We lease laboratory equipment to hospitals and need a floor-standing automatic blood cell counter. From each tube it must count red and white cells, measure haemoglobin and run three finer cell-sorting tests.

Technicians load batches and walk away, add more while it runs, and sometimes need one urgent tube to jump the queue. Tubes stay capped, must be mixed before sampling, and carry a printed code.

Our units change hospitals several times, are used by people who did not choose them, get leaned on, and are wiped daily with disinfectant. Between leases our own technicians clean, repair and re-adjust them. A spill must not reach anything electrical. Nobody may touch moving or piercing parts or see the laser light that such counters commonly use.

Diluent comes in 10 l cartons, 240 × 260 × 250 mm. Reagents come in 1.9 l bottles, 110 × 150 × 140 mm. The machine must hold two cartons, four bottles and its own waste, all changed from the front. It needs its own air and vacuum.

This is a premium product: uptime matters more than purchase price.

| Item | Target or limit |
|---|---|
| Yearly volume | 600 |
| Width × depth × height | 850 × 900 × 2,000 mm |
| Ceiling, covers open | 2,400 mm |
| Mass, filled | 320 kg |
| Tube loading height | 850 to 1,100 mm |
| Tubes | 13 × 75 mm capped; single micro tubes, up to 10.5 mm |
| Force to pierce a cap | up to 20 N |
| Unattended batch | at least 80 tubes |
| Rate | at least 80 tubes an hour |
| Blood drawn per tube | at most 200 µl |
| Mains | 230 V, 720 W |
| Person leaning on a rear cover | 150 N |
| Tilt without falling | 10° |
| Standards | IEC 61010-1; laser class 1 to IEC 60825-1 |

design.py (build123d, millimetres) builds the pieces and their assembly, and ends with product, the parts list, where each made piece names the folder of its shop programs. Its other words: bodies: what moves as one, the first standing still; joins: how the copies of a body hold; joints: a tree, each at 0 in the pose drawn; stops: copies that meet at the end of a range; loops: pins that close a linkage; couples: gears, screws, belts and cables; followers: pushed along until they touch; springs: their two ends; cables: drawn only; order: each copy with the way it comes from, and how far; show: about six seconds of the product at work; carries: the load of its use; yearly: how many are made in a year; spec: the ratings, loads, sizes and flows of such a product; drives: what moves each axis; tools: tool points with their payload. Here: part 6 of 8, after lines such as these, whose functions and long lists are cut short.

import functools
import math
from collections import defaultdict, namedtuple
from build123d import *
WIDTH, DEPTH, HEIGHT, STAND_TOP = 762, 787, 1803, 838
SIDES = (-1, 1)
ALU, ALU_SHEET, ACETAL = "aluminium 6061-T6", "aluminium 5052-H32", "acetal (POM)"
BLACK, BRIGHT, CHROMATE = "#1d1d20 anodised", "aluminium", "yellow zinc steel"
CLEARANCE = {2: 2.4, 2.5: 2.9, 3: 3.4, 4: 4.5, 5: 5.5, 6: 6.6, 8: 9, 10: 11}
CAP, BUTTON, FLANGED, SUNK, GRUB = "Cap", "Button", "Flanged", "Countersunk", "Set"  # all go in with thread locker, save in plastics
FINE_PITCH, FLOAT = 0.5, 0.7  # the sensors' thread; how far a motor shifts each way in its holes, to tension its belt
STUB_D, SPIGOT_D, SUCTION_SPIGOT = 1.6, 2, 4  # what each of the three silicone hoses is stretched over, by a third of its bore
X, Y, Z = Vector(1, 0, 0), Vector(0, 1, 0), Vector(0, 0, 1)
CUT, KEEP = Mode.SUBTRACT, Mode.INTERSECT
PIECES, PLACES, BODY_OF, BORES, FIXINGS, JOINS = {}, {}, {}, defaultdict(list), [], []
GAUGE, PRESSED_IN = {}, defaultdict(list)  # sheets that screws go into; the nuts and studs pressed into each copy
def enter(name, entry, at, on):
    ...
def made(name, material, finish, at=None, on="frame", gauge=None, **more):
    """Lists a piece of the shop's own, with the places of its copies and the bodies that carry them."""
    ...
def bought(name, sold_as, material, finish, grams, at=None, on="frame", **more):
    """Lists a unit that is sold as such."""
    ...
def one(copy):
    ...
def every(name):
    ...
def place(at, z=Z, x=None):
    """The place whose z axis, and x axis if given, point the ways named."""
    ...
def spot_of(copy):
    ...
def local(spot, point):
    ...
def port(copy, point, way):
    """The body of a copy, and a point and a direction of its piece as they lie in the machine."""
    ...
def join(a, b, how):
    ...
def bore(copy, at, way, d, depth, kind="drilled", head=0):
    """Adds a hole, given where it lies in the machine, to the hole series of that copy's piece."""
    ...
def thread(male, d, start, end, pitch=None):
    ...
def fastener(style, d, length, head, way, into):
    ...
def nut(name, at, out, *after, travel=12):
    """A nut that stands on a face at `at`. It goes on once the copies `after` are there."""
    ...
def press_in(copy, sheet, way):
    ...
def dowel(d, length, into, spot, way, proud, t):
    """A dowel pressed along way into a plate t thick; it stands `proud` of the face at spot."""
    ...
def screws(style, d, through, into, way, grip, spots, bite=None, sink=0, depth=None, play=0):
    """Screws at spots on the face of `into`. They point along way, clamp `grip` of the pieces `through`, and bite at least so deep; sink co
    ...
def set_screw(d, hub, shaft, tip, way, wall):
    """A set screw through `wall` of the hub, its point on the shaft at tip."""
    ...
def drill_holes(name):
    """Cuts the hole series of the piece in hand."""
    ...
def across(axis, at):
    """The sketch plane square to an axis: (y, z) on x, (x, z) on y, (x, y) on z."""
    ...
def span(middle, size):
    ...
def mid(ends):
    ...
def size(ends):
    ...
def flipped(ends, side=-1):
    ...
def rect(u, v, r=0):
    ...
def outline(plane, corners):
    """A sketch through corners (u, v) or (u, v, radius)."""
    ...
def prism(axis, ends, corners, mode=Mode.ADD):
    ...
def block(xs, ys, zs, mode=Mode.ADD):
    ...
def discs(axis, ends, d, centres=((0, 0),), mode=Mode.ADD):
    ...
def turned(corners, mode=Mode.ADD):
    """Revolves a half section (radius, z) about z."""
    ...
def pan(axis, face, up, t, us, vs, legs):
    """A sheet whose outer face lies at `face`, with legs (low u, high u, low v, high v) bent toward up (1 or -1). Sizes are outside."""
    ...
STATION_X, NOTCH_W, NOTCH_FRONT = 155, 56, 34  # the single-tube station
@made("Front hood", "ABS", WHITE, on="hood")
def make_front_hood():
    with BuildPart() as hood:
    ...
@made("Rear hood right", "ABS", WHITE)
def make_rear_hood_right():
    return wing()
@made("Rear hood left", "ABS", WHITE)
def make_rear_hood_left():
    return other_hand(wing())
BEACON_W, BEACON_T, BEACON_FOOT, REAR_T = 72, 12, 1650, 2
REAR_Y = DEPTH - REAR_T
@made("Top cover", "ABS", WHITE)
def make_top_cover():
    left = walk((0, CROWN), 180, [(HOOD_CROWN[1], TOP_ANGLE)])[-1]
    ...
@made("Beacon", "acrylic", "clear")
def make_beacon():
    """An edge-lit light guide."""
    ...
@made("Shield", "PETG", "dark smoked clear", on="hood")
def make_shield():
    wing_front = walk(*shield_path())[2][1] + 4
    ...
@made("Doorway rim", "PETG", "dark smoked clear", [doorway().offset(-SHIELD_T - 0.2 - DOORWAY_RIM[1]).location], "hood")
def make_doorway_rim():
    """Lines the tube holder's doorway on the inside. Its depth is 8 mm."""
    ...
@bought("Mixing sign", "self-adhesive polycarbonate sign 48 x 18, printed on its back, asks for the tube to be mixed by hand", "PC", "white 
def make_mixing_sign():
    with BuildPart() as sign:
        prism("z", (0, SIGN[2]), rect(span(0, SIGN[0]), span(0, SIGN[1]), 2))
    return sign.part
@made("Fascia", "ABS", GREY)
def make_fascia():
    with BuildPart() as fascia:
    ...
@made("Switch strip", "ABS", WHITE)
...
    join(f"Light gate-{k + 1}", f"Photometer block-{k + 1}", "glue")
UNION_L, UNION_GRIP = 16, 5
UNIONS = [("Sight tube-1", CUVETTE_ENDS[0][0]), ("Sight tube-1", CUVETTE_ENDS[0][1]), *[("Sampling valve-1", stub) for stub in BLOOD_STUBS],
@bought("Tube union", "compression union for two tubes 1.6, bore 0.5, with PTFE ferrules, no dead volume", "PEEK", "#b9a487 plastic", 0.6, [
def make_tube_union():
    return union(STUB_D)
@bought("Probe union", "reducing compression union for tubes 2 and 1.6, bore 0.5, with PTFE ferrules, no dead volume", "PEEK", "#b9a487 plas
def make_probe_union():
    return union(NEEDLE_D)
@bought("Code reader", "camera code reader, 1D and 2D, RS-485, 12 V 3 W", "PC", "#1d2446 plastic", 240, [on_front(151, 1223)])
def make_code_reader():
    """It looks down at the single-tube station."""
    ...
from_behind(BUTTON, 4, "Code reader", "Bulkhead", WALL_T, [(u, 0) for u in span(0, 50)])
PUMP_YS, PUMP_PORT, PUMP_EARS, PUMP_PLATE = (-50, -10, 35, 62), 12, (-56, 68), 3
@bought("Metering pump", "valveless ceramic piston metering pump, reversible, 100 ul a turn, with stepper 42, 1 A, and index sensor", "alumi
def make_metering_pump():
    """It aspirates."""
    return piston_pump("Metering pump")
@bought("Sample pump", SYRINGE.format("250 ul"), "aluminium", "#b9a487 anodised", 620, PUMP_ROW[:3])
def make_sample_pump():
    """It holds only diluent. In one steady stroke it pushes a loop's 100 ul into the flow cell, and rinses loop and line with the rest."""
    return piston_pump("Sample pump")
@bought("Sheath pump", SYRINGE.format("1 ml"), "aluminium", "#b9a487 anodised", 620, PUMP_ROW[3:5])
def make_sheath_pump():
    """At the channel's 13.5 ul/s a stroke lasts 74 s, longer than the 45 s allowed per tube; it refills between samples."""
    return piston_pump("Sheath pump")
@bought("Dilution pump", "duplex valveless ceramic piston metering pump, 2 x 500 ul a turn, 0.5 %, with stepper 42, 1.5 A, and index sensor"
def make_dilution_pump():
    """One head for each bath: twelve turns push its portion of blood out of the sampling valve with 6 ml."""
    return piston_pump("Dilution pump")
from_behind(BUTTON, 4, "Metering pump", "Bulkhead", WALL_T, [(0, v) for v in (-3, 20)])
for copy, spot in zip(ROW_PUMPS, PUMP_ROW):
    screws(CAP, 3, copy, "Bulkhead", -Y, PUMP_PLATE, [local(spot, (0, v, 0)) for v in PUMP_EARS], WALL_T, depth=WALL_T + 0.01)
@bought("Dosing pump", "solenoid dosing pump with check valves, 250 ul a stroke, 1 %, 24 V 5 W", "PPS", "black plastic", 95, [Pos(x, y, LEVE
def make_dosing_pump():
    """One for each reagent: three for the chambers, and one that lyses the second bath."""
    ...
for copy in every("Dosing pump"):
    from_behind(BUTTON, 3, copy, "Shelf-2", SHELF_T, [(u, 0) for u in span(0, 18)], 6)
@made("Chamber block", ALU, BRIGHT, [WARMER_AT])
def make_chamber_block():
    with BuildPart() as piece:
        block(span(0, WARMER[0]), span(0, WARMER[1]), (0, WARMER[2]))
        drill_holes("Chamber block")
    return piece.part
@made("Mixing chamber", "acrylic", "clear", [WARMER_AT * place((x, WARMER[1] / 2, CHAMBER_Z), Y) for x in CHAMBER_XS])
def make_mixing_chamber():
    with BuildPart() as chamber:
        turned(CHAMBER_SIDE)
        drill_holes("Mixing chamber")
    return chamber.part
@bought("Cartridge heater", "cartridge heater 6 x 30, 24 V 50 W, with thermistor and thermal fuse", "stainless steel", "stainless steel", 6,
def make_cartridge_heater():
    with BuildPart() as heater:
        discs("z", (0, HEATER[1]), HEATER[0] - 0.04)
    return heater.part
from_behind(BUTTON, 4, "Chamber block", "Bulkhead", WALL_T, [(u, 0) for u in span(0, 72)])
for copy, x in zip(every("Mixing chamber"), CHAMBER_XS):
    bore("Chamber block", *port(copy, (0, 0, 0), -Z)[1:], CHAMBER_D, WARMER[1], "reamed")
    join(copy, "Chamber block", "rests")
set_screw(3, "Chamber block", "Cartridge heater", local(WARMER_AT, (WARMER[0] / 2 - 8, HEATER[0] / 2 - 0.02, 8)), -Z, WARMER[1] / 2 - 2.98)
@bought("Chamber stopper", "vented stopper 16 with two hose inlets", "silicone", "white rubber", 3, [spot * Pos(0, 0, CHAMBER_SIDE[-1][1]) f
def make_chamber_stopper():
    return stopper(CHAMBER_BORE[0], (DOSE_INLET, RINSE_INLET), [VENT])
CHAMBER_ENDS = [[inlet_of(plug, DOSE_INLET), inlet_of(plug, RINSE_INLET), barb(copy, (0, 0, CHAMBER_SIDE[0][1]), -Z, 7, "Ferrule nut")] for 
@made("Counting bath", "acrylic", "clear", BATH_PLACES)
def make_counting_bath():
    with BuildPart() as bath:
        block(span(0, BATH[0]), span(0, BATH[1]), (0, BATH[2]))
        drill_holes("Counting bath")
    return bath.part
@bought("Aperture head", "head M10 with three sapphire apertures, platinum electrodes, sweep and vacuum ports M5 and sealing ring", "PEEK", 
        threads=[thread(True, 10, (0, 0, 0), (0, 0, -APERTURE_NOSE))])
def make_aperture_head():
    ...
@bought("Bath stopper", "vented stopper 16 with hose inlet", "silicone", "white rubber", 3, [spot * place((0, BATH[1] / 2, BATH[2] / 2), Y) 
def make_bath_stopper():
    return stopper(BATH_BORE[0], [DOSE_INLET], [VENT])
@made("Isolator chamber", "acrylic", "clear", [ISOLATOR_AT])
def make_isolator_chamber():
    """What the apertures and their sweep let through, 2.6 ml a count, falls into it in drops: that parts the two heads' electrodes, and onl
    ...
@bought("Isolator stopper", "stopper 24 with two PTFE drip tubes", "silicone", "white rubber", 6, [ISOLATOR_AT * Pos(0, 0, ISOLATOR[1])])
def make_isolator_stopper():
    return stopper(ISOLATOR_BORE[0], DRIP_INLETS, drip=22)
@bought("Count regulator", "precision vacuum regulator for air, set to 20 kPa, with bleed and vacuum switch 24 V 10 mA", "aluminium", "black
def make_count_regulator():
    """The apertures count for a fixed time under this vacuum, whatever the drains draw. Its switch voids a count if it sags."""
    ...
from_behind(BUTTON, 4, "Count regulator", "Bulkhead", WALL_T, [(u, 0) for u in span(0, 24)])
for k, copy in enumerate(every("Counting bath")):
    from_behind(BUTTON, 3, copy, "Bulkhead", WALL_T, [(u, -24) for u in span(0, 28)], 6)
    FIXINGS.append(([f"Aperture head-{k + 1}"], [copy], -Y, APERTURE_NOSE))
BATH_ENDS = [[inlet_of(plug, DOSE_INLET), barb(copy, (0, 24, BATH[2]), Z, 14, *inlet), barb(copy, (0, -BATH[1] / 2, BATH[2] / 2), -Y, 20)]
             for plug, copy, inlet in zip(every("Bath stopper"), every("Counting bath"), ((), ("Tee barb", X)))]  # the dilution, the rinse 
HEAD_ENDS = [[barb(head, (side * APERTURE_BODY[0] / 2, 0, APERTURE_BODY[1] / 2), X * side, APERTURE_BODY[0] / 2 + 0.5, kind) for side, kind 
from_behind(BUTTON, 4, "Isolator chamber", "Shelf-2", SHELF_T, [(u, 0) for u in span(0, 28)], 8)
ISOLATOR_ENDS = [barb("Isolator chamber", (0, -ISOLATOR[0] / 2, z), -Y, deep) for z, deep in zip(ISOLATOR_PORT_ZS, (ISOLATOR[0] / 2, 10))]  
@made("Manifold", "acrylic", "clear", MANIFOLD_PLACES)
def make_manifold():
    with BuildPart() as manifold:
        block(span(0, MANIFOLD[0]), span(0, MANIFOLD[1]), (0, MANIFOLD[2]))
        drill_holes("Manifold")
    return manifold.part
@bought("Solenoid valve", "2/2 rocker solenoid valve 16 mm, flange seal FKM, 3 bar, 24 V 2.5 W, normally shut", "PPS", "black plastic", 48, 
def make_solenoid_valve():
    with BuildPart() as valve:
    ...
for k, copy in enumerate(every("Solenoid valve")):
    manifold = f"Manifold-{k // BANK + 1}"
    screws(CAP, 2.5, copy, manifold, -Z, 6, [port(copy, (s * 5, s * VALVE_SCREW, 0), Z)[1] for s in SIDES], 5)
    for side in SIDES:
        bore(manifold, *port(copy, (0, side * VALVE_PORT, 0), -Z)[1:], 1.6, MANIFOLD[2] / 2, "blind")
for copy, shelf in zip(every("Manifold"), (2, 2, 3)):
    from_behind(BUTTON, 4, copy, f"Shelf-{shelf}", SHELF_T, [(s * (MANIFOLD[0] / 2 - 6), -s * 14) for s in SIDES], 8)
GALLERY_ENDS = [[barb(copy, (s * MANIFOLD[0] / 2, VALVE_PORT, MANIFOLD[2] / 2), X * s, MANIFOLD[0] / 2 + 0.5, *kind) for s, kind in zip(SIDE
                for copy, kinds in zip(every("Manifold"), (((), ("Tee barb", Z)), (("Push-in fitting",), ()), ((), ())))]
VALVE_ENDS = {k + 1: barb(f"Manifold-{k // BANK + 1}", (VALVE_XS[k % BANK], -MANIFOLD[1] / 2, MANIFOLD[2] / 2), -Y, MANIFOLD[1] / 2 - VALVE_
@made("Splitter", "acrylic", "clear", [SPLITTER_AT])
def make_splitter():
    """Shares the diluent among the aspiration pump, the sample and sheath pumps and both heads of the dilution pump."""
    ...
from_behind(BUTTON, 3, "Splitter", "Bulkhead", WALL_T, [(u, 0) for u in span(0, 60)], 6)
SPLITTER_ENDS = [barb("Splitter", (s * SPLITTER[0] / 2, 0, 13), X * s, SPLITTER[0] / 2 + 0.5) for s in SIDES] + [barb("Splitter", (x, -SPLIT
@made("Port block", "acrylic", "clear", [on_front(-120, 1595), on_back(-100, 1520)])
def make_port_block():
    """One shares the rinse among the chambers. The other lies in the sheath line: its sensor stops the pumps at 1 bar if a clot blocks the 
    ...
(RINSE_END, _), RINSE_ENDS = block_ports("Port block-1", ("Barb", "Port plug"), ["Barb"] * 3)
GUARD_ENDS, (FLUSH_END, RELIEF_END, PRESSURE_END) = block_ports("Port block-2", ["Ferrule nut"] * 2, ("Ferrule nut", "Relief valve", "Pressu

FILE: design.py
@bought("Diluent pump", "twin-head diaphragm liquid pump with brushless motor and bypass at 0.5 bar, barbed ports, 24 V 8 W, 0.6 l/min", "PP", "black plastic", 320, [place((0, 425, LEVELS[0] - SHELF_T), -Z)])
def make_diluent_pump():
    """It hangs under the shelf, ports down, straight over the drip tray's sensor, which stops it."""
    with BuildPart() as pump:
        block(span(0, 56), span(0, 40), (0, 44))
        prism("z", (0, 3), rect(span(0, 50), span(0, 66), 4))
        for side in SIDES:
            block(flipped((26, 56), side), span(0, 44), (4, 48))
        for y, d in zip(span(0, 20), (SUCTION_SPIGOT, SPIGOT_D)):
            discs("z", (48, 60), d, [(x, y) for x in span(0, 80)])
            discs("z", (54, 56), 1.15 * d, [(x, y) for x in span(0, 80)])
        drill_holes("Diluent pump")
    return pump.part


screws(BUTTON, 4, "Diluent pump", "Shelf-2", Z, 3, [port("Diluent pump", (s * 18, s * 27, 0), Z)[1] for s in SIDES])
SELECTOR_TOP, SELECTOR_RING, SELECTOR_EARS, SELECTOR_BACK = 104, 14, (35, 54), 21 + PUMP_PLATE  # the ears: along the body, and apart
SELECTOR_PORTS = [(0, 0)] + [(SELECTOR_RING * math.cos(k * math.tau / 9), SELECTOR_RING * math.sin(k * math.tau / 9)) for k in range(9)]  # the common port; then for each loop its chamber, its drain and its pump


@bought("Distribution valve", "ceramic rotary distribution valve with three sample loops of 100 ul, ten compression ports 1.6, stepper 42, 1 A, and index sensor", "aluminium", "#b9a487 anodised", 640, [place((192, FRONT - SELECTOR_BACK, 1562), -X)])
def make_distribution_valve():
    """At rest each loop lies between its chamber and its drain. Turned, one loop at a time lies between its sample pump and the flow cell."""
    with BuildPart() as valve:
        block(span(0, 42), span(0, 42), (0, 70))
        chamfer(valve.edges().filter_by(Axis.Z), 4)
        discs("z", (70, SELECTOR_TOP - 10), 40)
        discs("z", (70, SELECTOR_TOP), NUT_D, SELECTOR_PORTS)
        prism("x", (SELECTOR_BACK - PUMP_PLATE, SELECTOR_BACK), rect(span(0, SELECTOR_EARS[1] + 10), span(SELECTOR_EARS[0], 40), 3))
        block(span(0, 14), (-25, 0), (2, 8))
        drill_holes("Distribution valve")
    return valve.part


screws(CAP, 3, "Distribution valve", "Bulkhead", Y, PUMP_PLATE, [port("Distribution valve", (SELECTOR_BACK, v, z), X)[1] for v in span(0, SELECTOR_EARS[1]) for z in span(SELECTOR_EARS[0], 28)], WALL_T, depth=WALL_T + 0.01)
SELECTOR_ENDS = [port("Distribution valve", (u, v, SELECTOR_TOP), Z) for u, v in SELECTOR_PORTS]

# ================================================================ laser bench

BENCH_AT, BENCH, BEAM_H = Pos(0, 418, LEVELS[1]), (280, 110, 12), 76
BEAM_AT = BENCH_AT * Pos(0, 0, BENCH[2] + BEAM_H)
POST_XS, POST, BARREL_D = (-105, -58, 34, 95), (12, 44, BEAM_H + 22), 12  # laser, lens stage, ring detector, spot detector
LENS_X, STAGE, STAGE_KNOB = -36, (30, 18), (7, 10, 16)  # the knobs' diameter, height and distance
CELL, CHANNEL, CAP_D, CAP_ZS, YOKE_T, JAW_Z = (4.2, 6.3), 0.052, 16, (13, 44), 24, (28, 40)
CELL_SEAL, CELL_GLAND = (2, 1, 0.8), (4.1, 0.7)  # the O-ring's bore, cord and squeezed height; the gland that holds it by its rim
CELL_SEAT, SEAT_RELIEF = (4.25, 1.1), (1.5, 1.6)  # the square pocket that centres the cell and squares it to the beam; its corners' reliefs, and their place
CAP_FLANGE, CAP_SCREWS, CAP_DOWEL, SPINE_Y = 30, 23, (-8, 8), (27, 45)
CAP_TIP = CELL[1] / 2 + CELL_SEAL[2] - CELL_GLAND[1] - CELL_SEAT[1]
CAP_SIDE = [(0, CAP_TIP), (4.2, CAP_TIP), (CAP_D / 2 - 0.02, CAP_ZS[0]), (CAP_D / 2 - 0.02, JAW_Z[1]), (CAP_FLANGE / 2, JAW_Z[1]), (CAP_FLANGE / 2, CAP_ZS[1]), (0, CAP_ZS[1])]


@made("Optical plate", ALU, BLACK, [BENCH_AT])
def make_optical_plate():
    with BuildPart() as plate:
        block(span(0, BENCH[0]), span(0, BENCH[1]), (0, BENCH[2]))
        drill_holes("Optical plate")
    return plate.part


@made("Optic post", ALU, BLACK, [BENCH_AT * Pos(x, 0, BENCH[2]) for x in POST_XS])
def make_optic_post():
    with BuildPart() as post:
        block(span(0, POST[0]), span(0, POST[1]), (0, POST[2]))
        drill_holes("Optic post")
    return post.part


@made("Cell yoke", ALU, BLACK, [BEAM_AT])
def make_cell_yoke():
    (throat, back), (inner, outer), nose = SPINE_Y, JAW_Z, -CAP_FLANGE / 2 - 2
    with BuildPart() as yoke:
        prism("x", span(0, YOKE_T), [(throat - 6, -BEAM_H), (back, -BEAM_H), (back, outer, 3), (nose, outer, 1), (nose, inner), (throat, inner, 6), (throat, -inner, 6), (nose, -inner), (nose, -outer, 1), (throat - 6, -outer, 5.5)])
        drill_holes("Cell yoke")
    return yoke.part


@bought("Flow cell", "one-piece fused silica flow cell 4.2 x 4.2 x 6.3, channel 52 x 52 um", "glass", "clear", 0.2, [BEAM_AT])
def make_flow_cell():
    with BuildPart() as cell:
        block(span(0, CELL[0]), span(0, CELL[0]), span(0, CELL[1]))
        for side in SIDES:
            turned([(0, side * 0.1), (0.6, side * 0.7), (0.6, side * CELL[1]), (0, side * CELL[1])], CUT)
        block(span(0, CHANNEL), span(0, CHANNEL), span(0, CELL[1]), CUT)
    return cell.part


@made("Cell cap", "acrylic", "clear", [BEAM_AT * place((0, 0, 0), Z * s, -Y) for s in SIDES])
def make_cell_cap(pocket=True):
    """Its flange seats on the yoke's jaw, which sets the seal's squeeze at 0.2; a dowel clocks it."""
    zs = (CAP_TIP, CAP_TIP + CELL_SEAT[1])
    with BuildPart() as cap:
        turned(CAP_SIDE)
        for side in SIDES:
            block(flipped((CAP_D / 2 - 1.2, CAP_D), side), span(0, CAP_D), (0, JAW_Z[0] - 2), CUT)
        if pocket:
            block(span(0, CELL_SEAT[0]), span(0, CELL_SEAT[0]), zs, CUT)
            discs("z", zs, SEAT_RELIEF[0], corners_of(2 * SEAT_RELIEF[1]), CUT)
        drill_holes("Cell cap")
    return cap.part


@enter("Cell seal", {"bought": "ORING 2x1"}, [BEAM_AT * Pos(0, 0, s * (CELL[1] + CELL_SEAL[2]) / 2) for s in SIDES], "frame")
def make_cell_seal():
    """The cell floats between two of these, 0.1 off each pocket's floor, so that caps and yoke may grow."""
    with BuildPart() as seal:
        Torus((CELL_SEAL[0] + CELL_SEAL[1]) / 2, CELL_SEAL[1] / 2)
    return seal.part

@bought("Electrode", "platinum electrode in a sealed plug M4", "PEEK", "#b9a487 plastic", 1, [spot * place((1.2 - CAP_D / 2, 0, 20), -X) for spot in PLACES["Cell cap"]], threads=[thread(True, 4, (0, 0, 0), (0, 0, -3))])
def make_electrode():
    with BuildPart() as plug:
        turned([(0, -6), (0.3, -6), (0.3, -3), (2, -3), (2, 0), (3, 0), (3, 4), (0, 4)])
    return plug.part


@bought("Laser", "diode laser module 635 nm 5 mW, 12 x 60, 5 V 90 mA", "brass", "#1d1d20 anodised", 32, [BEAM_AT * place((POST_XS[0], 0, 0), X)])
def make_laser():
    with BuildPart() as laser:
        turned([(0, -20), (BARREL_D / 2 - 0.01, -20), (BARREL_D / 2 - 0.01, 40), (2, 40), (2, 38), (0, 38)])
    return laser.part


@bought("Lens", "crossed cylinder lenses f 25 in a cell 12 x 22", "glass", "clear", 6, [BEAM_AT * place((LENS_X, 0, 0), X)])
def make_lens():
    with BuildPart() as lens:
        turned([(0, -7), (4.5, -6), (4.5, -8), (BARREL_D / 2 - 0.01, -8), (BARREL_D / 2 - 0.01, 14), (4.5, 14), (4.5, 12), (0, 13)])
    return lens.part


STAGE_AT = BEAM_AT * place((POST_XS[1] + POST[0] / 2, 0, 0), X, Z)


@bought("Lens stage", "cross stage for a lens cell 12, with spigot 12, travel 1 each way, 0.25 a turn, both self-locking adjusters on one side", "aluminium", BLACK, 42, [STAGE_AT])
def make_lens_stage():
    """Steers the focus onto the channel. Both adjusters face the rear hatch, and are worked with the beam on and the hood shut."""
    (wide, long), (knob, high, apart) = STAGE, STAGE_KNOB
    with BuildPart() as stage:
        prism("z", (0, long), rect(span(0, wide), span(0, wide), 3))
        discs("z", (1 - POST[0], 0), BARREL_D - 0.02)
        discs("y", (-wide / 2 - high, 0), knob, [(x, long / 2) for x in span(0, apart)])
        discs("z", (-POST[0], long), 8, mode=CUT)
        discs("z", (LENS_X - 8 - STAGE_AT.position.X, long), BARREL_D, mode=CUT)
        drill_holes("Lens stage")
    return stage.part


HOOD_T, LID_H, SCREEN_T, KEY_HOLE = 1.5, BENCH[2] + BEAM_H + 76, 3, 4
KNOB_X, SCREEN_XS, SCREEN_ZS = STAGE_AT.position.X + STAGE[1] / 2, span(0, BENCH[0] - 0.5), (1, LID_H - 2 * HOOD_T)


@made("Laser cover", ALU_SHEET, BLACK, [BENCH_AT])
def make_laser_cover():
    """Its short legs lap the two screens."""
    with BuildPart() as cover:
        pan("z", LID_H, -1, HOOD_T, span(0, BENCH[0] + 2 * HOOD_T), span(0, BENCH[1] + 2 * (SCREEN_T + HOOD_T) + 0.5), (LID_H - 1, LID_H - 1, 40, 40))
        drill_holes("Laser cover")
    return cover.part


def screen(name, side):
    ys, (x, _, z) = flipped((BENCH[1] / 2, BENCH[1] / 2 + SCREEN_T), side), SCREEN_ENTRIES[side > 0]
    with BuildPart() as sheet:
        prism("y", ys, rect(SCREEN_XS, SCREEN_ZS, 2))
        prism("y", ys, rect(span(x, ENTRY[0]), span(z - LEVELS[1], ENTRY[1]), 3), CUT)
        if side > 0:
            discs("y", ys, KEY_HOLE, [(KNOB_X, v) for v in span(BENCH[2] + BEAM_H, STAGE_KNOB[2])], CUT)
        drill_holes(name)
    return sheet.part


@made("Front screen", ALU_SHEET, BLACK, [BENCH_AT])
def make_front_screen():
    return screen("Front screen", -1)


@made("Rear screen", ALU_SHEET, BLACK, [BENCH_AT])
def make_rear_screen():
    return screen("Rear screen", 1)


from_behind(CAP, 5, "Optical plate", "Shelf-3", SHELF_T, [(-125, -40), (-125, 40), (125, 0)])
for copy, holes, pins in [(post, [(0, v) for v in span(0, 20)], [(0, v) for v in span(0, 36)]) for post in every("Optic post")] + [("Cell yoke", [(0, v) for v in span(SPINE_Y[1] - 12, 12)], [(u, SPINE_Y[1] - 12) for u in span(0, 14)])]:
    foot = Vector(spot_of(copy).position.X, BENCH_AT.position.Y, LEVELS[1] + BENCH[2])
    for u, v in pins:
        dowel(3, 10, "Optical plate", foot + (u, v, 0), -Z, 5, BENCH[2])
        bore(copy, foot + (u, v, 0), Z, 3, 7, "reamed")
    screws(CAP, 4, "Optical plate", copy, Z, 7, [foot + (u, v, 0) for u, v in holes], 8, BENCH[2] - 7)
for k, way in enumerate((X, -X)):
    bore(f"Optic post-{k + 1}", local(BEAM_AT, (POST_XS[k], 0, 0)) - way * POST[0] / 2, way, BARREL_D, POST[0], "reamed")
    set_screw(4, f"Optic post-{k + 1}", ("Laser", "Lens stage")[k], local(BEAM_AT, (POST_XS[k], 0, BARREL_D / 2 - 0.01)), -Z, POST[2] - BEAM_H - BARREL_D / 2 + 0.01)
set_screw(3, "Lens stage", "Lens", local(BEAM_AT, (LENS_X - 2, BARREL_D / 2 - 0.01, 0)), -Y, (STAGE[0] - BARREL_D) / 2 + 0.01)
for k, (side, sheet) in enumerate(zip(SIDES, ("Front screen", "Rear screen"))):
    cap = f"Cell cap-{k + 1}"
    bore("Cell yoke", local(BEAM_AT, (0, 0, side * JAW_Z[1])), Z * -side, CAP_D, size(JAW_Z), "reamed")
    _, pin_at, out = port(cap, (*CAP_DOWEL, JAW_Z[1]), Z)
    dowel(3, 10, "Cell yoke", pin_at, -out, CAP_ZS[1] - JAW_Z[1], size(JAW_Z))
    bore(cap, pin_at + out * (CAP_ZS[1] - JAW_Z[1]), -out, 3.1, CAP_ZS[1] - JAW_Z[1])
    screws(CAP, 2.5, cap, "Cell yoke", -out, CAP_ZS[1] - JAW_Z[1], [port(cap, (u, 0, JAW_Z[1]), Z)[1] for u in span(0, CAP_SCREWS)], 6)
    bore(cap, *port(f"Electrode-{k + 1}", (0, 0, 0), -Z)[1:], 4, 6.5, "tapped", head=-1)  # through into the sheath's bore
    FIXINGS.append(([f"Electrode-{k + 1}"], [cap], -Y, 6))
    screws(BUTTON, 3, "Laser cover", "Optical plate", X * -side, HOOD_T, [local(BENCH_AT, (side * BENCH[0] / 2, v, BENCH[2] / 2)) for v in span(0, 50)], 4)
    screws(BUTTON, 3, sheet, "Optical plate", Y * -side, SCREEN_T, [local(BENCH_AT, (u, side * BENCH[1] / 2, BENCH[2] / 2)) for u in span(0, 160)], 5)
CELL_ENDS = [[barb(cap, (0, 0, CAP_ZS[1]), Z, NOZZLE_L + 2, "Nozzle nut"), barb(cap, (CAP_D / 2 - 1.2, 0, 20), X, 6, "Ferrule nut")] for cap in every("Cell cap")]  # inlet or exit tube, and the sheath that flows round it
bore("Cell cap", *port("Cell cap", (0, 0, CAP_TIP), Z)[1:], 1.2, 11, "blind")
bore("Cell cap", *port("Cell cap", (0, 0, CAP_TIP), Z)[1:], CELL_GLAND[0], CELL_SEAT[1] + CELL_GLAND[1], "counterbored")

# ================================================================ boards, supplies and sensors

BOARD_T, BOARD_OFF, PLUG_H, BOARD_RIM, BOARD_CORNER = 1.6, 10, 7, 5, 2
row = lambda names, u, pitch, v: {name: (u + k * pitch, v) for k, name in enumerate(names)}
SENSOR_PLUGS = ("truck x", "truck y", "feed", "mixer", "traverse", "stripper", "probe", "station", "arrived", "full", "on mixer", "pick-up", "cap")
DRAIN_PLUGS, DOSE_PLUGS, LEVEL_PLUGS = [f"valve {k}" for k in range(9, 16)], [f"dose {k}" for k in range(1, 5)], ["carton 1", "carton 2", *[f"pack {k}" for k in range(1, 5)], "can"]
WATCH_PLUGS = ["leak", "vacuum", "sheath", "air"]
VALVE_PLUGS, LAMP_PLUGS = [f"valve {k + 1}" for k in range(8)], ["sampling valve", "green", "amber", "red", "blue", "beacon", "laser", "diluent"]
SIGNAL_PLUGS = ["red bath", "white bath", "cell", "haemoglobin", "ring", "spot", "blood in", "blood out"]
# each board's size, and the middle of each of its plugs
BOARDS = {"Motor board": ((140, 76), {**row("abcd", -42, 28, 29), "power": (-42, -29), "bus": (30, -29)}),
          "Valve board": ((170, 110), {**row(VALVE_PLUGS, -68, 12, -45), **row(LAMP_PLUGS, -68, 12, 45), **row(("fan 1", "fan 2", "heater"), 34, 14, 45), "bus": (-66, 0),
                                       **row(("motors 1", "motors 2"), 36, 20, -45), **row(("motors 3", "motors 4"), 36, 20, -30), "supply": (70, 18), "hood": (12, 27), "dosing": (-66, 20)}),
          "Dosing board": ((170, 110), {**row(DRAIN_PLUGS[:4] + DOSE_PLUGS, -68, 12, -45), **row(DRAIN_PLUGS[4:], -12, 12, -6), **row(("compressor", "fan 3", "trap"), 34, 14, -45),
                                        **row(LEVEL_PLUGS + WATCH_PLUGS, -68, 13, 45), "bus": (-66, 0), "supply": (70, 18)}),
          "Controller board": ((170, 110), {**row(SENSOR_PLUGS[:6], -65, 15, -45), **row(SENSOR_PLUGS[6:11], -65, 15, -30), **row([*SENSOR_PLUGS[11:], "loaded", "hood", "curtain"], -65, 15, -15), **row([f"bus {k}" for k in range(1, 7)], -64, 20, 45),
                                            "warmer": (14, -30), "standby": (30, -45), "tube": (50, -45), "reader": (68, -30), "labels": (50, -30), "signals": (68, -10), "host": (68, 8), "supply": (66, 45)}),
          "Signal board": ((170, 110), {**row(SIGNAL_PLUGS, -66, 18, -45), "signals": (0, 45)}),
          "Ring board": ((42, 54), {"out": (0, -18)}), "Spot board": ((42, 54), {"out": (0, -18)}), "Tube board": ((40, 34), {"out": (11, -9)})}
DETECTOR_OFF, RING_HOLE, DETECTOR_HOLES, TUBE_BOARD_Z = 8, 4, corners_of(32), POST_TOP - 22
BOARD_SEATS = {"Motor board": [(place((s * WALL_X, 700, z), X * s, Y * s), f"Chassis wall-{k + 1}") for k, s in enumerate(SIDES) for z in (1130, 1245)],
               "Valve board": [(Pos(-95, 700, LEVELS[0]), "Shelf-2")], "Dosing board": [(Pos(95, 700, LEVELS[0]), "Shelf-2")],
               "Controller board": [(Pos(95, 700, LEVELS[1]), "Shelf-3")], "Signal board": [(Pos(-95, 700, LEVELS[1]), "Shelf-3")],
               "Ring board": [(BEAM_AT * place((POST_XS[2] - POST[0] / 2, 0, 0), -X, -Y), "Optic post-3")], "Spot board": [(BEAM_AT * place((POST_XS[3] - POST[0] / 2, 0, 0), -X, -Y), "Optic post-4")]}
board_gap = lambda name: DETECTOR_OFF if name in ("Ring board", "Spot board") else BOARD_OFF
board_holes = lambda name: DETECTOR_HOLES if name in ("Ring board", "Spot board") else [(u, v) for u in span(0, BOARDS[name][0][0] - 2 * BOARD_RIM) for v in span(0, BOARDS[name][0][1] - 2 * BOARD_RIM)]
board_entry = lambda name: made(name, "FR4", "green plastic", [spot * Pos(0, 0, board_gap(name)) for spot, _ in BOARD_SEATS[name]])


def bare_board(name):
    with BuildPart() as board:
        prism("z", (0, BOARD_T), rect(*[span(0, v) for v in BOARDS[name][0]], BOARD_CORNER))
        if name == "Ring board":
            discs("z", (0, BOARD_T), RING_HOLE, mode=CUT)
        drill_holes(name)
    return board.part


@board_entry("Motor board")
def make_motor_board():
    return bare_board("Motor board")


@board_entry("Valve board")
def make_valve_board():
    return bare_board("Valve board")


@board_entry("Dosing board")
def make_dosing_board():
    return bare_board("Dosing board")


@board_entry("Controller board")
def make_controller_board():
    return bare_board("Controller board")


@board_entry("Signal board")
def make_signal_board():
    return bare_board("Signal board")


@board_entry("Ring board")
def make_ring_board():
    return bare_board("Ring board")


@board_entry("Spot board")
def make_spot_board():
    return bare_board("Spot board")


TUBE_BOARD_SEAT, TUBE_BOARD_OFF, TUBE_BOARD_HOLES = place((STATION_X, POST_Y[0], TUBE_BOARD_Z), -Y, X), 3, [(u, 0) for u in span(0, 30)]


@made("Tube board", "FR4", "black plastic", [TUBE_BOARD_SEAT * Pos(0, 0, TUBE_BOARD_OFF)], "tube holder")
def make_tube_board():
    """Lacquered against spills, and its plug filled with silicone."""
    return bare_board("Tube board")


for name, seats in BOARD_SEATS.items():
    for k, (spot, into) in enumerate(seats):
        stand_off(f"{name}-{k + 1}", into, spot, board_holes(name), board_gap(name), BOARD_T)
for u, v in TUBE_BOARD_HOLES:
    sleeve = spacer(3, TUBE_BOARD_OFF, local(TUBE_BOARD_SEAT, (u, v, 0)), -Y, "Sensor post")
    screws(BUTTON, 3, "Tube board", "Sensor post", Y, BOARD_T + TUBE_BOARD_OFF, [local(TUBE_BOARD_SEAT, (u, v, 0))])
    FIXINGS[-1][1].append(sleeve)
plug = lambda copy, key: port(copy, (*BOARDS[one(copy).rpartition("-")[0]][1][key], BOARD_T + PLUG_H), Z)
edge_plug = lambda name, way: port(name, Vector(*BOARDS[name][1]["out"], BOARD_T + 3) + way * 6.5, way)
on_rear = lambda x, z: place((x, REAR_Y, z), -Y, X)
SUPPLIES = {"Motor supply": ((124, 225, 41), on_rear(-298, 1255), [(u, v) for u in span(0, 50) for v in span(0, 150)]), "Signal supply": ((97, 129, 30), on_rear(298, 1230), [(0, v) for v in span(0, 70)])}
TERMINAL_H, TERMINAL_PITCH, TERMINAL_STEP, SHROUD_T = 18, 12, 16, 1.5


def supply(name):
    """A vented case; its terminals lie in the step at -y."""
    w, l, h = SUPPLIES[name][0]
    with BuildPart() as case:
        block(span(0, w), span(0, l), (0, h))
        block((6 - w / 2, w / 2 - 6), (-l / 2, TERMINAL_STEP - l / 2), (TERMINAL_H, h), CUT)
        with BuildSketch(Plane.XY.offset(h)):
            with Locations((0, 10)):
                with GridLocations(1, 10, 1, 8):
                    SlotOverall(w - 30, 4)
        extrude(amount=-1, mode=CUT)
        drill_holes(name)
    return case.part


@bought("Motor supply", "enclosed power supply 24 V 600 W, 25 A, 225 x 124 x 41, input 90 to 264 V, with fan", "aluminium", BRIGHT, 950, [SUPPLIES["Motor supply"][1]])
def make_motor_supply():
    return supply("Motor supply")


@bought("Signal supply", "enclosed power supply 12 V 100 W, 8.5 A, 129 x 97 x 30, input 90 to 264 V", "aluminium", BRIGHT, 340, [SUPPLIES["Signal supply"][1]])
def make_signal_supply():
    return supply("Signal supply")


def shroud(name, terminals):
    """Shuts a supply's terminals in; each lead has a hole of its own."""
    (w, l, h), t = SUPPLIES[name][0], SHROUD_T
    with BuildPart() as cover:
        prism("x", span(0, w), [(-l / 2, TERMINAL_H - 4), (-l / 2, h), (26 - l / 2, h), (26 - l / 2, h + t), (-l / 2 - t, h + t, t), (-l / 2 - t, TERMINAL_H - 4)])
        discs("y", (-l / 2 - t, -l / 2), 5.6, [(k * TERMINAL_PITCH, TERMINAL_H + 4) for k in terminals], CUT)
        drill_holes(name + " cover")
    return cover.part


@bought("Motor supply cover", "terminal cover for the 600 W supply, screwed", "PC V0", "clear", 12, [SUPPLIES["Motor supply"][1]])
def make_motor_supply_cover():
    return shroud("Motor supply", (-4, -3, -2, -1, 2, 4))


@bought("Signal supply cover", "terminal cover for the 100 W supply, screwed", "PC V0", "clear", 8, [SUPPLIES["Signal supply"][1]])
def make_signal_supply_cover():
    return shroud("Signal supply", (-2, -1, 2))


for name, ((_, l, h), spot, holes) in SUPPLIES.items():
    from_behind(BUTTON, 4, name, "Rear panel", REAR_T, holes, 4)
    screws(BUTTON, 3, name + " cover", name, Y, SHROUD_T, [local(spot, (u, 21 - l / 2, h)) for u in span(0, 36)])
terminal = lambda name, k: port(name, (k * TERMINAL_PITCH, TERMINAL_STEP - SUPPLIES[name][0][1] / 2, TERMINAL_H + 4), -Y)
INLET_SPOT, INLET_DEEP, INLET_TABS, BOOT_L = place((INLET_AT[0], DEPTH, INLET_AT[1]), Y, -X), 32, ((-7, 14), (7, 14), (0, -11.5)), 50  # live, neutral, earth


@bought("Mains inlet", "IEC appliance inlet with switch and fuse, C14, 10 A, screwed", "PA6", "black plastic", 30, [INLET_SPOT])
def make_mains_inlet():
    """IEC 60320 C14."""
    with BuildPart() as inlet:
        prism("z", (0, 3), [(-15.5, -25.7, 2), (15.5, -25.7, 2), (26, 0, 5), (15.5, 25.7, 2), (-15.5, 25.7, 2), (-26, 0, 5)])
        prism("z", (-24, 0), rect(span(0, INLET_CUT[0] - 0.9), span(0, INLET_CUT[1] - 0.9), 2.3))
        prism("z", (-13.5, 3), [(-12.3, -21.8), (12.3, -21.8), (12.3, -10.2), (7.3, -5.2), (-7.3, -5.2), (-12.3, -10.2)], CUT)
        for x, y in ((-7, -15.5), (7, -15.5), (0, -11.5)):
            block(span(x, 2), span(y, 4), (-14, 1.5))
        for x, y in INLET_TABS:
            block(span(x, 0.8), span(y, 4.8), (-INLET_DEEP, -24))
        prism("x", span(0, 18), [(7.5, 3), (20.5, 3), (20.5, 6.5), (14, 4.5), (7.5, 4)])
        drill_holes("Mains inlet")
    return inlet.part


@bought("Inlet boot", "insulating boot for an IEC inlet with switch and fuse", "silicone", "black rubber", 14, [INLET_SPOT])
def make_inlet_boot():
    with BuildPart() as boot:
        prism("z", (-BOOT_L, -REAR_T), rect(span(0, INLET_CUT[0] + 3), span(0, INLET_CUT[1] + 3), 4))
        prism("z", (2 - BOOT_L, 0), rect(span(0, INLET_CUT[0] - 2.4), span(0, INLET_CUT[1] - 2.4), 2.2), CUT)  # stretched over the inlet
        discs("z", (-BOOT_L, 0), 2.8, INLET_TABS, CUT)
    return boot.part


join("Inlet boot", "Mains inlet", "press")
screws(SUNK, 3, "Mains inlet", "Rear panel", -Y, 3, [(x, DEPTH, INLET_AT[1]) for x in span(INLET_AT[0], INLET_PITCH)], 3)


@bought("Host socket", "snap-in RJ45 panel coupler 15 x 19, shielded", "PC", "black plastic", 8, [place((HOST_AT[0], DEPTH, HOST_AT[1]), Y, -X)])
def make_host_socket():
    """For the serial line to the computer."""
    with BuildPart() as coupler:
        prism("z", (0, 1.5), rect(span(0, HOST_CUT[0] + 4), span(0, HOST_CUT[1] + 4), 1.5))
        prism("z", (-28, 0), rect(span(0, HOST_CUT[0] - 0.4), span(0, HOST_CUT[1] - 0.4), 1))
        prism("y", span(0, 5), [(-HOST_CUT[0] / 2 - 0.6, -REAR_T - 0.1), (HOST_CUT[0] / 2 + 0.6, -REAR_T - 0.1), (6, -10), (-6, -10)])
        block(span(0, 11.8), span(0, 8.5), (-12, 1.5), CUT)
    return coupler.part


join("Host socket", "Rear panel", "snap")
# Each earth stud: its sheet, where it leaves the sheet's masked face, the way it points, the sheet's thickness, and its tags. The first is the inlet's own.
STUD_L, TAG_T = 12, 0.8
EARTHS = [("Rear panel", (INLET_AT[0] + 50, REAR_Y, INLET_AT[1] - 15), -Y, REAR_T, 1), ("Rear panel", (INLET_AT[0], REAR_Y, INLET_AT[1] - 60), -Y, REAR_T, 3), ("Base pan", (-250, 720, BASE), Z, size(BASE_Z), 2),
          ("Chassis wall-1", (-WALL_X, 750, 980), -X, WALL_T, 1), ("Stand top", (230, 720, TOP_Z[0]), -Z, size(TOP_Z), 2), ("Pneumatic chassis", (230, 720, AIR_Z[1]), Z, AIR_T, 1)]
EARTH_TAGS = []


@enter("Earth stud", {"bought": "STUD M4x12"}, [place(Vector(at) - out * t, out) for _, at, out, t, _ in EARTHS], "frame")
def make_earth_stud():
    with BuildPart() as stud:
        turned([(0, 0), (2, 0), (2, STUD_L - 0.5), (1.55, STUD_L), (0, STUD_L)])
    return stud.part


@bought("Earth tag", "ring terminal M4, serrated, 1.5 mm2", "brass", "brass", 1, [place(at, out) * Pos(0, 0, n * TAG_T) * Rot(0, 0, 360 / tags * n) for _, at, out, _, tags in EARTHS for n in range(tags)])
def make_earth_tag():
    with BuildPart() as tag:
        prism("z", (0, TAG_T), rect(span(0, 9), (-14, 4.5), 4))
        block(span(0, 4), (-13, -8), (0, 5))
        discs("z", (0, TAG_T), 4.3, mode=CUT)
    return tag.part


for k, (sheet, at, out, t, tags) in enumerate(EARTHS):
    bore(sheet, at, -out, 4, t)
    press_in(f"Earth stud-{k + 1}", sheet, -out)
    EARTH_TAGS.append(every("Earth tag")[sum(map(len, EARTH_TAGS)):][:tags])
    for tag, below in zip(EARTH_TAGS[k], [f"Earth stud-{k + 1}", *EARTH_TAGS[k]]):
        FIXINGS.append(([tag], [below] + ["Stand rim-1"] * (sheet == "Stand top"), -out, STUD_L))
    nut("Lock nut M4", Vector(at) + out * (tags * TAG_T), out, EARTH_TAGS[k][-1])
FAN, FAN_PLACES, FAN_BORE, FAN_HUB, FAN_FLANGE, FAN_BLADES = "fan 120 x 120 x 25 with brushless motor, 24 V 4 W, 135 m3/h", [on_rear(*at) for at in FAN_AT], 115.6, 42, 4, 7
FAN_PLACES.append(place((AIR_FAN_AT[0], AIR_Y[1] - AIR_T, AIR_FAN_AT[1]), -Y, X))  # it blows onto the compressor, whose 300 W then warm the air by about 12 K
FANS = ("lower fan", "upper fan", "pump fan")


@bought("Fan frame", FAN, "PBT", "black plastic", 102, FAN_PLACES)
def make_fan_frame():
    with BuildPart() as frame:
        for zs in ((0, FAN_FLANGE), (FAN_T - FAN_FLANGE, FAN_T)):
            prism("z", zs, rect(span(0, FAN_SIZE), span(0, FAN_SIZE), 6))
        discs("z", (0, FAN_T), FAN_SIZE - 0.4)
        discs("z", (0, FAN_T), 9, corners_of(FAN_PITCH))
        discs("z", (0, FAN_T), FAN_BORE, mode=CUT)
        discs("z", (0, 3.4), FAN_HUB)
        block(span(0, FAN_SIZE - 2), span(0, 4), (0, 3.4))
        block(span(0, 4), span(0, FAN_SIZE - 2), (0, 3.4))
        discs("z", (0, 18), 8)
        drill_holes("Fan frame")
    return frame.part


@bought("Fan rotor", FAN, "PBT", "dark grey plastic", 70, FAN_PLACES, FANS)
def make_fan_rotor():
    with BuildPart() as rotor:
        for k in range(FAN_BLADES):
            add(extrude(outline(across("x", FAN_HUB / 2 - 6), [(-12, 6), (-10, 6), (12, FAN_T - 2), (10, FAN_T - 2)]), amount=FAN_BORE / 2 - FAN_HUB / 2 + 3, dir=X, mode=Mode.PRIVATE).rotate(Axis.Z, 360 / FAN_BLADES * k))
        turned([(4.03, 3.5), (FAN_HUB / 2, 3.5), (FAN_HUB / 2, FAN_T - 0.5, 2), (0, FAN_T - 0.5), (0, 18.1), (4.03, 18.1)])
    return rotor.part


GUARD_T, FAN_SCREW = 2, 35


@bought("Fan guard", "finger guard for fan 120", "PA6", "black plastic", 18, [spot * Pos(0, 0, FAN_T) for spot in FAN_PLACES])
def make_fan_guard():
    with BuildPart() as guard:
        prism("z", (0, GUARD_T), rect(span(0, FAN_SIZE), span(0, FAN_SIZE), 6))
        for r in range(22, 56, 7):
            turned(rect((r, r + 5.5), (0, GUARD_T)), CUT)
        block(span(0, FAN_SIZE), span(0, 3), (0, GUARD_T))
        block(span(0, 3), span(0, FAN_SIZE), (0, GUARD_T))
        drill_holes("Fan guard")
    return guard.part


for k, (spot, sheet) in enumerate(zip(FAN_PLACES, ("Rear panel-1", "Rear panel-1", "Pneumatic cover-1")), 1):
    stack, heads = [sheet, f"Fan frame-{k}", f"Fan guard-{k}"], [local(spot, (u, v, -REAR_T)) for u, v in corners_of(FAN_PITCH)]
    FIXINGS.append((bolts := [fastener(BUTTON, 4, FAN_SCREW, head, -Y, sheet) for head in heads], stack, -Y, FAN_SCREW))
    for bolt, head in zip(bolts, heads):
        for copy in stack:
            bore(copy, head, -Y, CLEARANCE[4], FAN_SCREW, "clear")
        nut("Lock nut M4", head - Y * (REAR_T + FAN_T + GUARD_T), -Y, bolt)


@bought("Beacon lamp", "self-adhesive LED bar 60 x 12, amber, 24 V 60 mA", "PC", "white plastic", 6, [on_rear(0, BEACON_FOOT)])
def make_beacon_lamp():
    with BuildPart() as bar:
        block(span(0, 60), (-6, 0), (0, BEACON_T))
    return bar.part


join("Beacon lamp", "Beacon", "glue")
SENSOR_L, SENSOR_Z, SENSOR_BLOCK, SENSOR_BLOCK_X = 20, DECK + 26, (18, 8, 46), 55
SENSOR_BLOCKS = [place((MIX_X + SENSOR_BLOCK_X, MIX_PLATE_Y[1] + 8, DECK), Z, X), place((STATION_X + 25, FRONT - 11, DECK), Z, -Y)]
FLAG_AT = (PROBE_X - 16, LEG_Y[1], LIFT_ZS[0] + LIFT_T / 2)


@made("Sensor block", ALU, BLACK, SENSOR_BLOCKS)
def make_sensor_block():
    with BuildPart() as piece:
        block(span(0, SENSOR_BLOCK[0]), span(0, SENSOR_BLOCK[1]), (0, SENSOR_BLOCK[2]))
        drill_holes("Sensor block")
    return piece.part


for copy, spot in zip(every("Sensor block"), SENSOR_BLOCKS):
    under_deck(copy, [tuple(local(spot, (u, 0, 0)))[:2] for u in span(0, 10)])
pillar("Probe bracket", place(FLAG_AT, Y), 20)  # the flag for the probe's sensor, which rides on the mast
on_block = lambda k, u, z: (f"Sensor block-{k + 1}", local(SENSOR_BLOCKS[k], (u, -SENSOR_BLOCK[1] / 2, z - DECK)))
UPPER_EYE = (MIX_EYE[0] - SENSOR_BLOCK_X, MIX_EYE[1])  # at the station it looks over the screw, and sees the nut block at the inner end of its travel only
# the piece that carries each sensor, the middle of its hole, the way it looks, how far its eye stands out there, and the piece's thickness
SENSORS = [("Cross rail-2", (TRUCK_REACH + 26, CROSS_YS[1][0], 962), -Y, 0, size(CROSS_YS[1])), ("Cross rail-1", (335, CROSS_YS[0][1], mid(MAGNET_PLATE_Z)), Y, 10, size(CROSS_YS[0])),
           ("Input wall inner", beside_wall(1, 0, CLAMP_V + 6, FEED_Z - 3.5), -X, 0, BUFFER_T), (*on_block(0, 0, SENSOR_Z), -Y, 1, SENSOR_BLOCK[1]), ("Bulkhead", (160, FRONT, 1402), -Y, 0, WALL_T),
           ("Probe carriage", (SLIDE_X[1], mid(MAST_Y), MAST_EYE_Z), X, 1, size(SLIDE_X)), ("Mast", (PROBE_X - MAST_W / 2, mid(MAST_Y), FLAG_AT[2]), -X, 1, MAST_W), (*on_block(1, *UPPER_EYE), -X, 6, SENSOR_BLOCK[1]),
           *[("Output wall inner", (-INNER[1], y, 1020), -X, 0, BUFFER_T) for y in (LANE_D + KICK_TRAVEL + 3, 545)], (*on_block(0, *UPPER_EYE), -Y, 1, SENSOR_BLOCK[1]),
           ("Input wall outer", (OUTER[0], LANE_D, 1020), -X, 0, BUFFER_T), ("Foot plate", (PROBE_X, CAP_EYE_Y, FOOT_PLATE_Z[0]), -Z, 7, PLATE_T)]
SENSOR_KINDS = {"Photo sensor": (SENSORS[:-2], SENSOR_L), "Pick-up sensor": (SENSORS[-2:-1], 12), "Cap sensor": (SENSORS[-1:], SENSOR_L)}


def sensor_entry(name, sold_as):
    seats, length = SENSOR_KINDS[name]
    return bought(name, sold_as, "stainless steel", "stainless steel", length / 10, [place(Vector(at) + way * proud, -way) for _, at, way, proud, _ in seats], [BODY_OF[one(s[0])] for s in seats],
                  threads=[thread(True, 5, (0, 0, 0), (0, 0, length), FINE_PITCH)])


def barrel(length):
    with BuildPart() as sensor:
        turned([(0, 0.5), (1.6, 0.5), (1.6, 0), (2.2, 0), (2.5, 0.3), (2.5, length), (0, length)])
    return sensor.part


@sensor_entry("Photo sensor", "diffuse photo sensor M5 x 0.5, 20 long, range 30 mm, NPN, 12 V 10 mA, sealed to IP67")
def make_photo_sensor():
    return barrel(SENSOR_L)


@sensor_entry("Pick-up sensor", "diffuse photo sensor M5 x 0.5, 12 long, side lead, range 30 mm, NPN, 12 V 10 mA, sealed to IP67")
def make_pick_up_sensor():
    """Stops the feed when the first cassette has reached the truck's lane."""
    return barrel(SENSOR_KINDS["Pick-up sensor"][1])


@sensor_entry("Cap sensor", "inductive sensor M5 x 0.5, 20 long, range 1.5 mm, NPN, 12 V 10 mA, sealed to IP67")
def make_cap_sensor():
    return barrel(SENSOR_L)


for name, (seats, length) in SENSOR_KINDS.items():
    for copy, (holder, at, way, proud, t) in zip(every(name), seats):
        bore(holder, at, -way, 5, t, "fine")
        FIXINGS.append(([copy], [one(holder)], way, length))
        nut("Sensor nut M5", Vector(at) - way * t, -way, copy, travel=length - proud - t + 1)
RANGER, RANGER_AT = (24, 14, 10), place((LANE_X, END_WALL_Y + BUFFER_T, DECK + 38), Y)


@bought("Range sensor", "time-of-flight range sensor 24 x 14, 10 to 600 mm, analogue, 12 V 20 mA, sealed to IP67", "PC", "black plastic", 5, [RANGER_AT])
def make_range_sensor():
    """Looks down the input buffer at the last cassette, and so tells that work has been loaded."""
    with BuildPart() as sensor:
        prism("z", (0, RANGER[2]), rect(span(0, RANGER[0]), span(0, RANGER[1]), 2))
        discs("z", (0, 1), 5, mode=CUT)
        drill_holes("Range sensor")
    return sensor.part


from_behind(SUNK, 3, "Range sensor", "Buffer end-2", BUFFER_T, [(u, 0) for u in span(0, 17)])
bore("Buffer end-2", RANGER_AT.position, -Y, 6, BUFFER_T, "clear")

# Where a free loop ends on the frame: the sheet, the clip's foot, the way it stands, and the way the lead runs on
CLIP_RISE = 6
CLIPS = {"truck y": ("Base pan", (-130, 305, BASE), Z, -X), "tube board": ("Bulkhead", (188, FRONT, 1085), -Y, -Z), "waste": ("Bay wall-3", (BAY_X[0], 505, 430), X, Y),
         **{colour: ("Chassis wall-2", (WALL_X, 740 + 16 * k, 1600), X, -Z) for k, colour in enumerate(("green", "amber", "red"))},
         **{f"diluent {k}": (f"Bay wall-{k + 1}", (side * BAY_X[0], 505, 790), X * side, Y) for k, side in zip((1, 2), SIDES)},
         **{f"reagent {k}": ("Bay wall-2", (-BAY_X[0], 505, 456 - 16 * k), -X, Y) for k in range(1, 5)},
         **{f"carton {k}": (f"Bay wall-{k + 1}", (side * BAY_X[0], 505, 774), X * side, Y) for k, side in zip((1, 2), SIDES)},
         **{f"pack {k}": ("Bay wall-2", (-BAY_X[0], 505, 392 - 16 * k), -X, Y) for k in range(1, 5)},
         "can": ("Bay wall-3", (BAY_X[0], 505, 414), X, Y),
         "probe hose": ("Loop shelf-1", (LOOP_ANCHOR, LOOP_YS[1], LOOP_ZS[0] + LOOP_T), Z, -X), "carriage hose": ("Probe carriage", (mid(SLIDE_X), LOOP_YS[0], GANTRY_Z - 16), -Z, X)}


@bought("Cable clip", "self-adhesive cable tie mount 14 x 14, with tie", "PA6", "white plastic", 1, [place(at, out, way) for _, at, out, way in CLIPS.values()], [BODY_OF[one(seat[0])] for seat in CLIPS.values()])
def make_cable_clip():
    with BuildPart() as clip:
        block(span(0, 14), span(0, 14), (0, 2.5))
        discs("x", span(0, 2.5), 7.4, [(0, CLIP_RISE)])
        discs("x", span(0, 2.5), 5.2, [(0, CLIP_RISE)], CUT)
    return clip.part


for copy, (sheet, _, out, _) in zip(every("Cable clip"), CLIPS.values()):
    join(copy, sheet, "glue")
    FIXINGS.append(([copy], [one(sheet), "Stand rim-1" if sheet.startswith("Bay") else HINGE_PINS[1][0][0] if sheet.startswith("Chassis") else "Bulkhead-1" if sheet == "Base pan" else one(sheet)], -out, 10))

# ================================================================ order of assembly

def named(names):
    """Copies and groups; a sheet comes with what is pressed into it."""
    copies = [copy for name in ([names] if isinstance(names, str) else names) for copy in ([name] if name in BODY_OF or name[0] == "@" else every(name))]
    return [f"@{copy} with inserts" if copy in PRESSED_IN else copy for copy in copies]


def put(names, way=None, travel=30, **more):
    """A step: copies, or all copies of the pieces named, come from `way`. screws_by: the further moves by which its screws come in from outside."""
    return {"put": named(names), **({"from": list(way), "travel": travel} if way else {}), **more}


def by_path(names, *moves, **more):
    return put(names, path=[list(move) for move in moves], **more)


def wound(names):
    return put(names, in_place="wound")


def nth(k, *names):
    return [f"{name}-{k}" for name in names]


WAITING, BUILT = list(FIXINGS), {}


def fastened(name, steps):
    """The steps, each followed by the screws, standoffs and fittings whose pieces are then all in place."""
    there, out = BUILT.setdefault(name, set()), []
    for step in steps:
        out.append(step)
        further = step.pop("screws_by", None)
        there.update(*[BUILT[c[1:]] if c[0] == "@" else [c] for c in step.get("put", [])])
        while ready := [f for f in WAITING if there.issuperset(f[1])]:
            for fixing in ready:
                copies, _, way, length = fixing
                WAITING.remove(fixing)
                there.update(copies)
                out.append(by_path(copies, -way * (length + 8), *further) if further else put(copies, -way, length + 1))
    return out


def group(name, *steps):
    return {"group": name, "steps": fastened(name, steps)}


def with_inserts(sheet):
    name, by_way = f"{sheet} with inserts", defaultdict(list)
    for copy, way in PRESSED_IN[sheet]:
        by_way[tuple(round(v, 5) for v in way)].append(copy)
    BUILT[name] = {sheet, *sum(by_way.values(), [])}
    return {"group": name, "steps": [{"put": [sheet]}, *[put(copies, way, STUD_L + 1) for way, copies in by_way.items()]]}


def with_rotor(k):
    return nth(k, "Stepper", "Stepper shaft")


def bearing(k):
    return nth(k, "Bearing inner ring", "Bearing outer ring")


def unions_on(stub):
    return [put(copy, way, UNION_GRIP + 3) for copy, (on, (_, _, way)) in zip(every("Tube union"), UNIONS) if on == stub]


HANDS = list(zip((1, 2), SIDES, ("left", "right")))
ORDER = [
    *map(with_inserts, PRESSED_IN),
    group("magnets", put("Magnet plate"), put("Magnet yoke", Z), put("Magnet", Z)),

    group("truck", put("Truck carriage"), put(nth(1, "Long ball bush", "Ball bush"), -X, 60), put(["Truck rail", "Truck block"], Z), put(with_rotor(2), X), put(["Pulley-2", "Idler-2"], -X),
          wound("Carriage belt"), put("@magnets", Z), by_path("Belt clamp-2", -Z * 2.5, -X * 30), put("Truck rod", X, 450), put("Truck stop-1", -X, 45), put("Truck stop-2", X, 45)),
    group("mixer", put("Mixer plate"), put(["Detent body", "Detent ball"], -Y), put("Mixer hub", Y), put("Mixer tongue", -Y)),
    group("left cheek", put("Mixer cheek-1"), put(bearing(1), -X), put(with_rotor(3), X), put("Pulley-3", -X)),
    group("outer wall", put("Input wall outer"), put(["Feed motor", "Feed motor shaft"], -X), put(["Pulley-4", "Idler-3", "Rod foot-2"], X), put("Coupling", -X)),
    group("inner wall", put("Input wall inner"), put(bearing(3), -X), put(["Idler-4", "Rod foot-4"], -X)),
    *[group(PUSHER_BODIES[k], put(PUSHERS[k]), put(f"Pawl spring-{k + 1}", out), put(f"Feed pawl-{k + 1}", Z)) for k, (_, out) in enumerate(FEED_FACES)],
    *[group(f"curtain {k}", put(f"Curtain post-{k}"), put(bar, -Y)) for k, bar in enumerate(CURTAIN_BARS, 1)],
    group("buffer end", put("Buffer end-2"), put("Range sensor", Y)),
    group("slide", put("Holder arm"), put("Sensor post", Z), put("Spacer 3x3", -Y), put("Tube board", -Y), put("Tube cradle", Z, 45), put("Cradle divider", -Y), put("Tube guard", Z)),
    group("station", put("Station bed"), put(["Station rail", "Station block"], Z), put("@slide", Z), put("Nut block", Z), put("Station motor plate", Y), put(["Station motor", "Station screw"], Y, 190), put("Station nut", -Y, 25)),
    group("deck", put("Deck"), put(["Lane guide", "Key rib"], Z), put("@left cheek", Z), put("Mixer cheek-2", Z), put("Drip cover", Z), put(bearing(2), -X), put("@mixer", Z, 90), put("Mixer shaft", X, 130), put("Mixer pulley", -X), wound("Mixer belt"),
          put("@station", Z), put(["Sensor block", "Label reader"], Z), put("@outer wall", Z), put(["Buffer end-1", "@buffer end"], Z), put("@inner wall", -X), put("Cross shaft", -X, 90), put("Pulley-5", -X),
          put("@input pusher", X), put("@inner pusher", -X), wound("Feed belt"), put("Belt clamp-3", X), put("Belt clamp-4", -X),
          put("Drive lid", Z), put("Output wall outer", -X), put("Output wall inner", X), put(["Output rail", "Output block"], -X), put(["@curtain 1", "@curtain 2"], Z)),
    group("pusher", put("Output pusher"), put("Spring pin", Y), put("Return spring", Y, 40)),
    group("drive end", put("Motor plate"), put(with_rotor(1), Y), put("Pulley-1", -Y)),
    group("transport", put("End plate left"), put("Cross rail", X), put("@drive end", X), put("End plate right", X), put("Idler plate", -X), put("Idler-1", -Y), put("@truck", -Z, 90), put("Rod clamp", -Z), wound("Truck belt"),
          by_path("Belt clamp-1", -Z, X * 30, Y * 20, -Z * 40), put("@deck", Z), put("Feed rod", -Y, 490), put(["Rod foot-1", "Rod foot-3"], -Y), put("Lane wall", -Y), put("@pusher", -X, 150)),
    group("stripper foot", put("Stripper foot"), put("Foot washer", Z), put("Foot spring", Z)),
    group("mast", put("Mast"), put(["Mast rail", "Mast block"], -Y), put(LIFT_BRACKETS, -Y), *[by_path(nth(k, "Lift motor", "Lift rotor"), Z * 3, -Y * 70, screws_by=[-Y * 70]) for k in (2, 1)],
          put("Lead screw", Z, 200), put("Foot plate", -Z), put("Head plate", Z), put("Probe", -Z, 180), by_path("Probe union", Z * 7, -Y * 30), put("@stripper foot", -Z, 50)),
    group("traverse drive", put("Traverse plate"), put(with_rotor(4), Z), put("Pinion", -Z)),
    group("probe unit", put("Probe carriage"), put(nth(2, "Long ball bush", "Ball bush"), -X, 60), put("@traverse drive", Z), put("@mast", X, 60), put("Chain post", -X), put("Gantry rod", -X, 350), put("Gantry stop-1", -X), put("Gantry stop-2", X),
          put("Gantry bracket-1", -X), put("Gantry bracket-2", X)),
    *[group(f"photometer {k}", put(f"Photometer block-{k}"), put(CUVETTES[k - 1], Z, 80), put(f"Light gate-{k}", Y if k == 3 else -Y), *unions_on(CUVETTES[k - 1])) for k in (1, 2, 3)],
    group("sampling valve", put(["Sampling valve", "Sampling pad"]), *unions_on("Sampling valve-1")),
    *[group(f"port block {k}", put(f"Port block-{k}")) for k in (1, 2)],
    group("blood shelf", put("Loop shelf-1"), put("Line grommet", Z)),
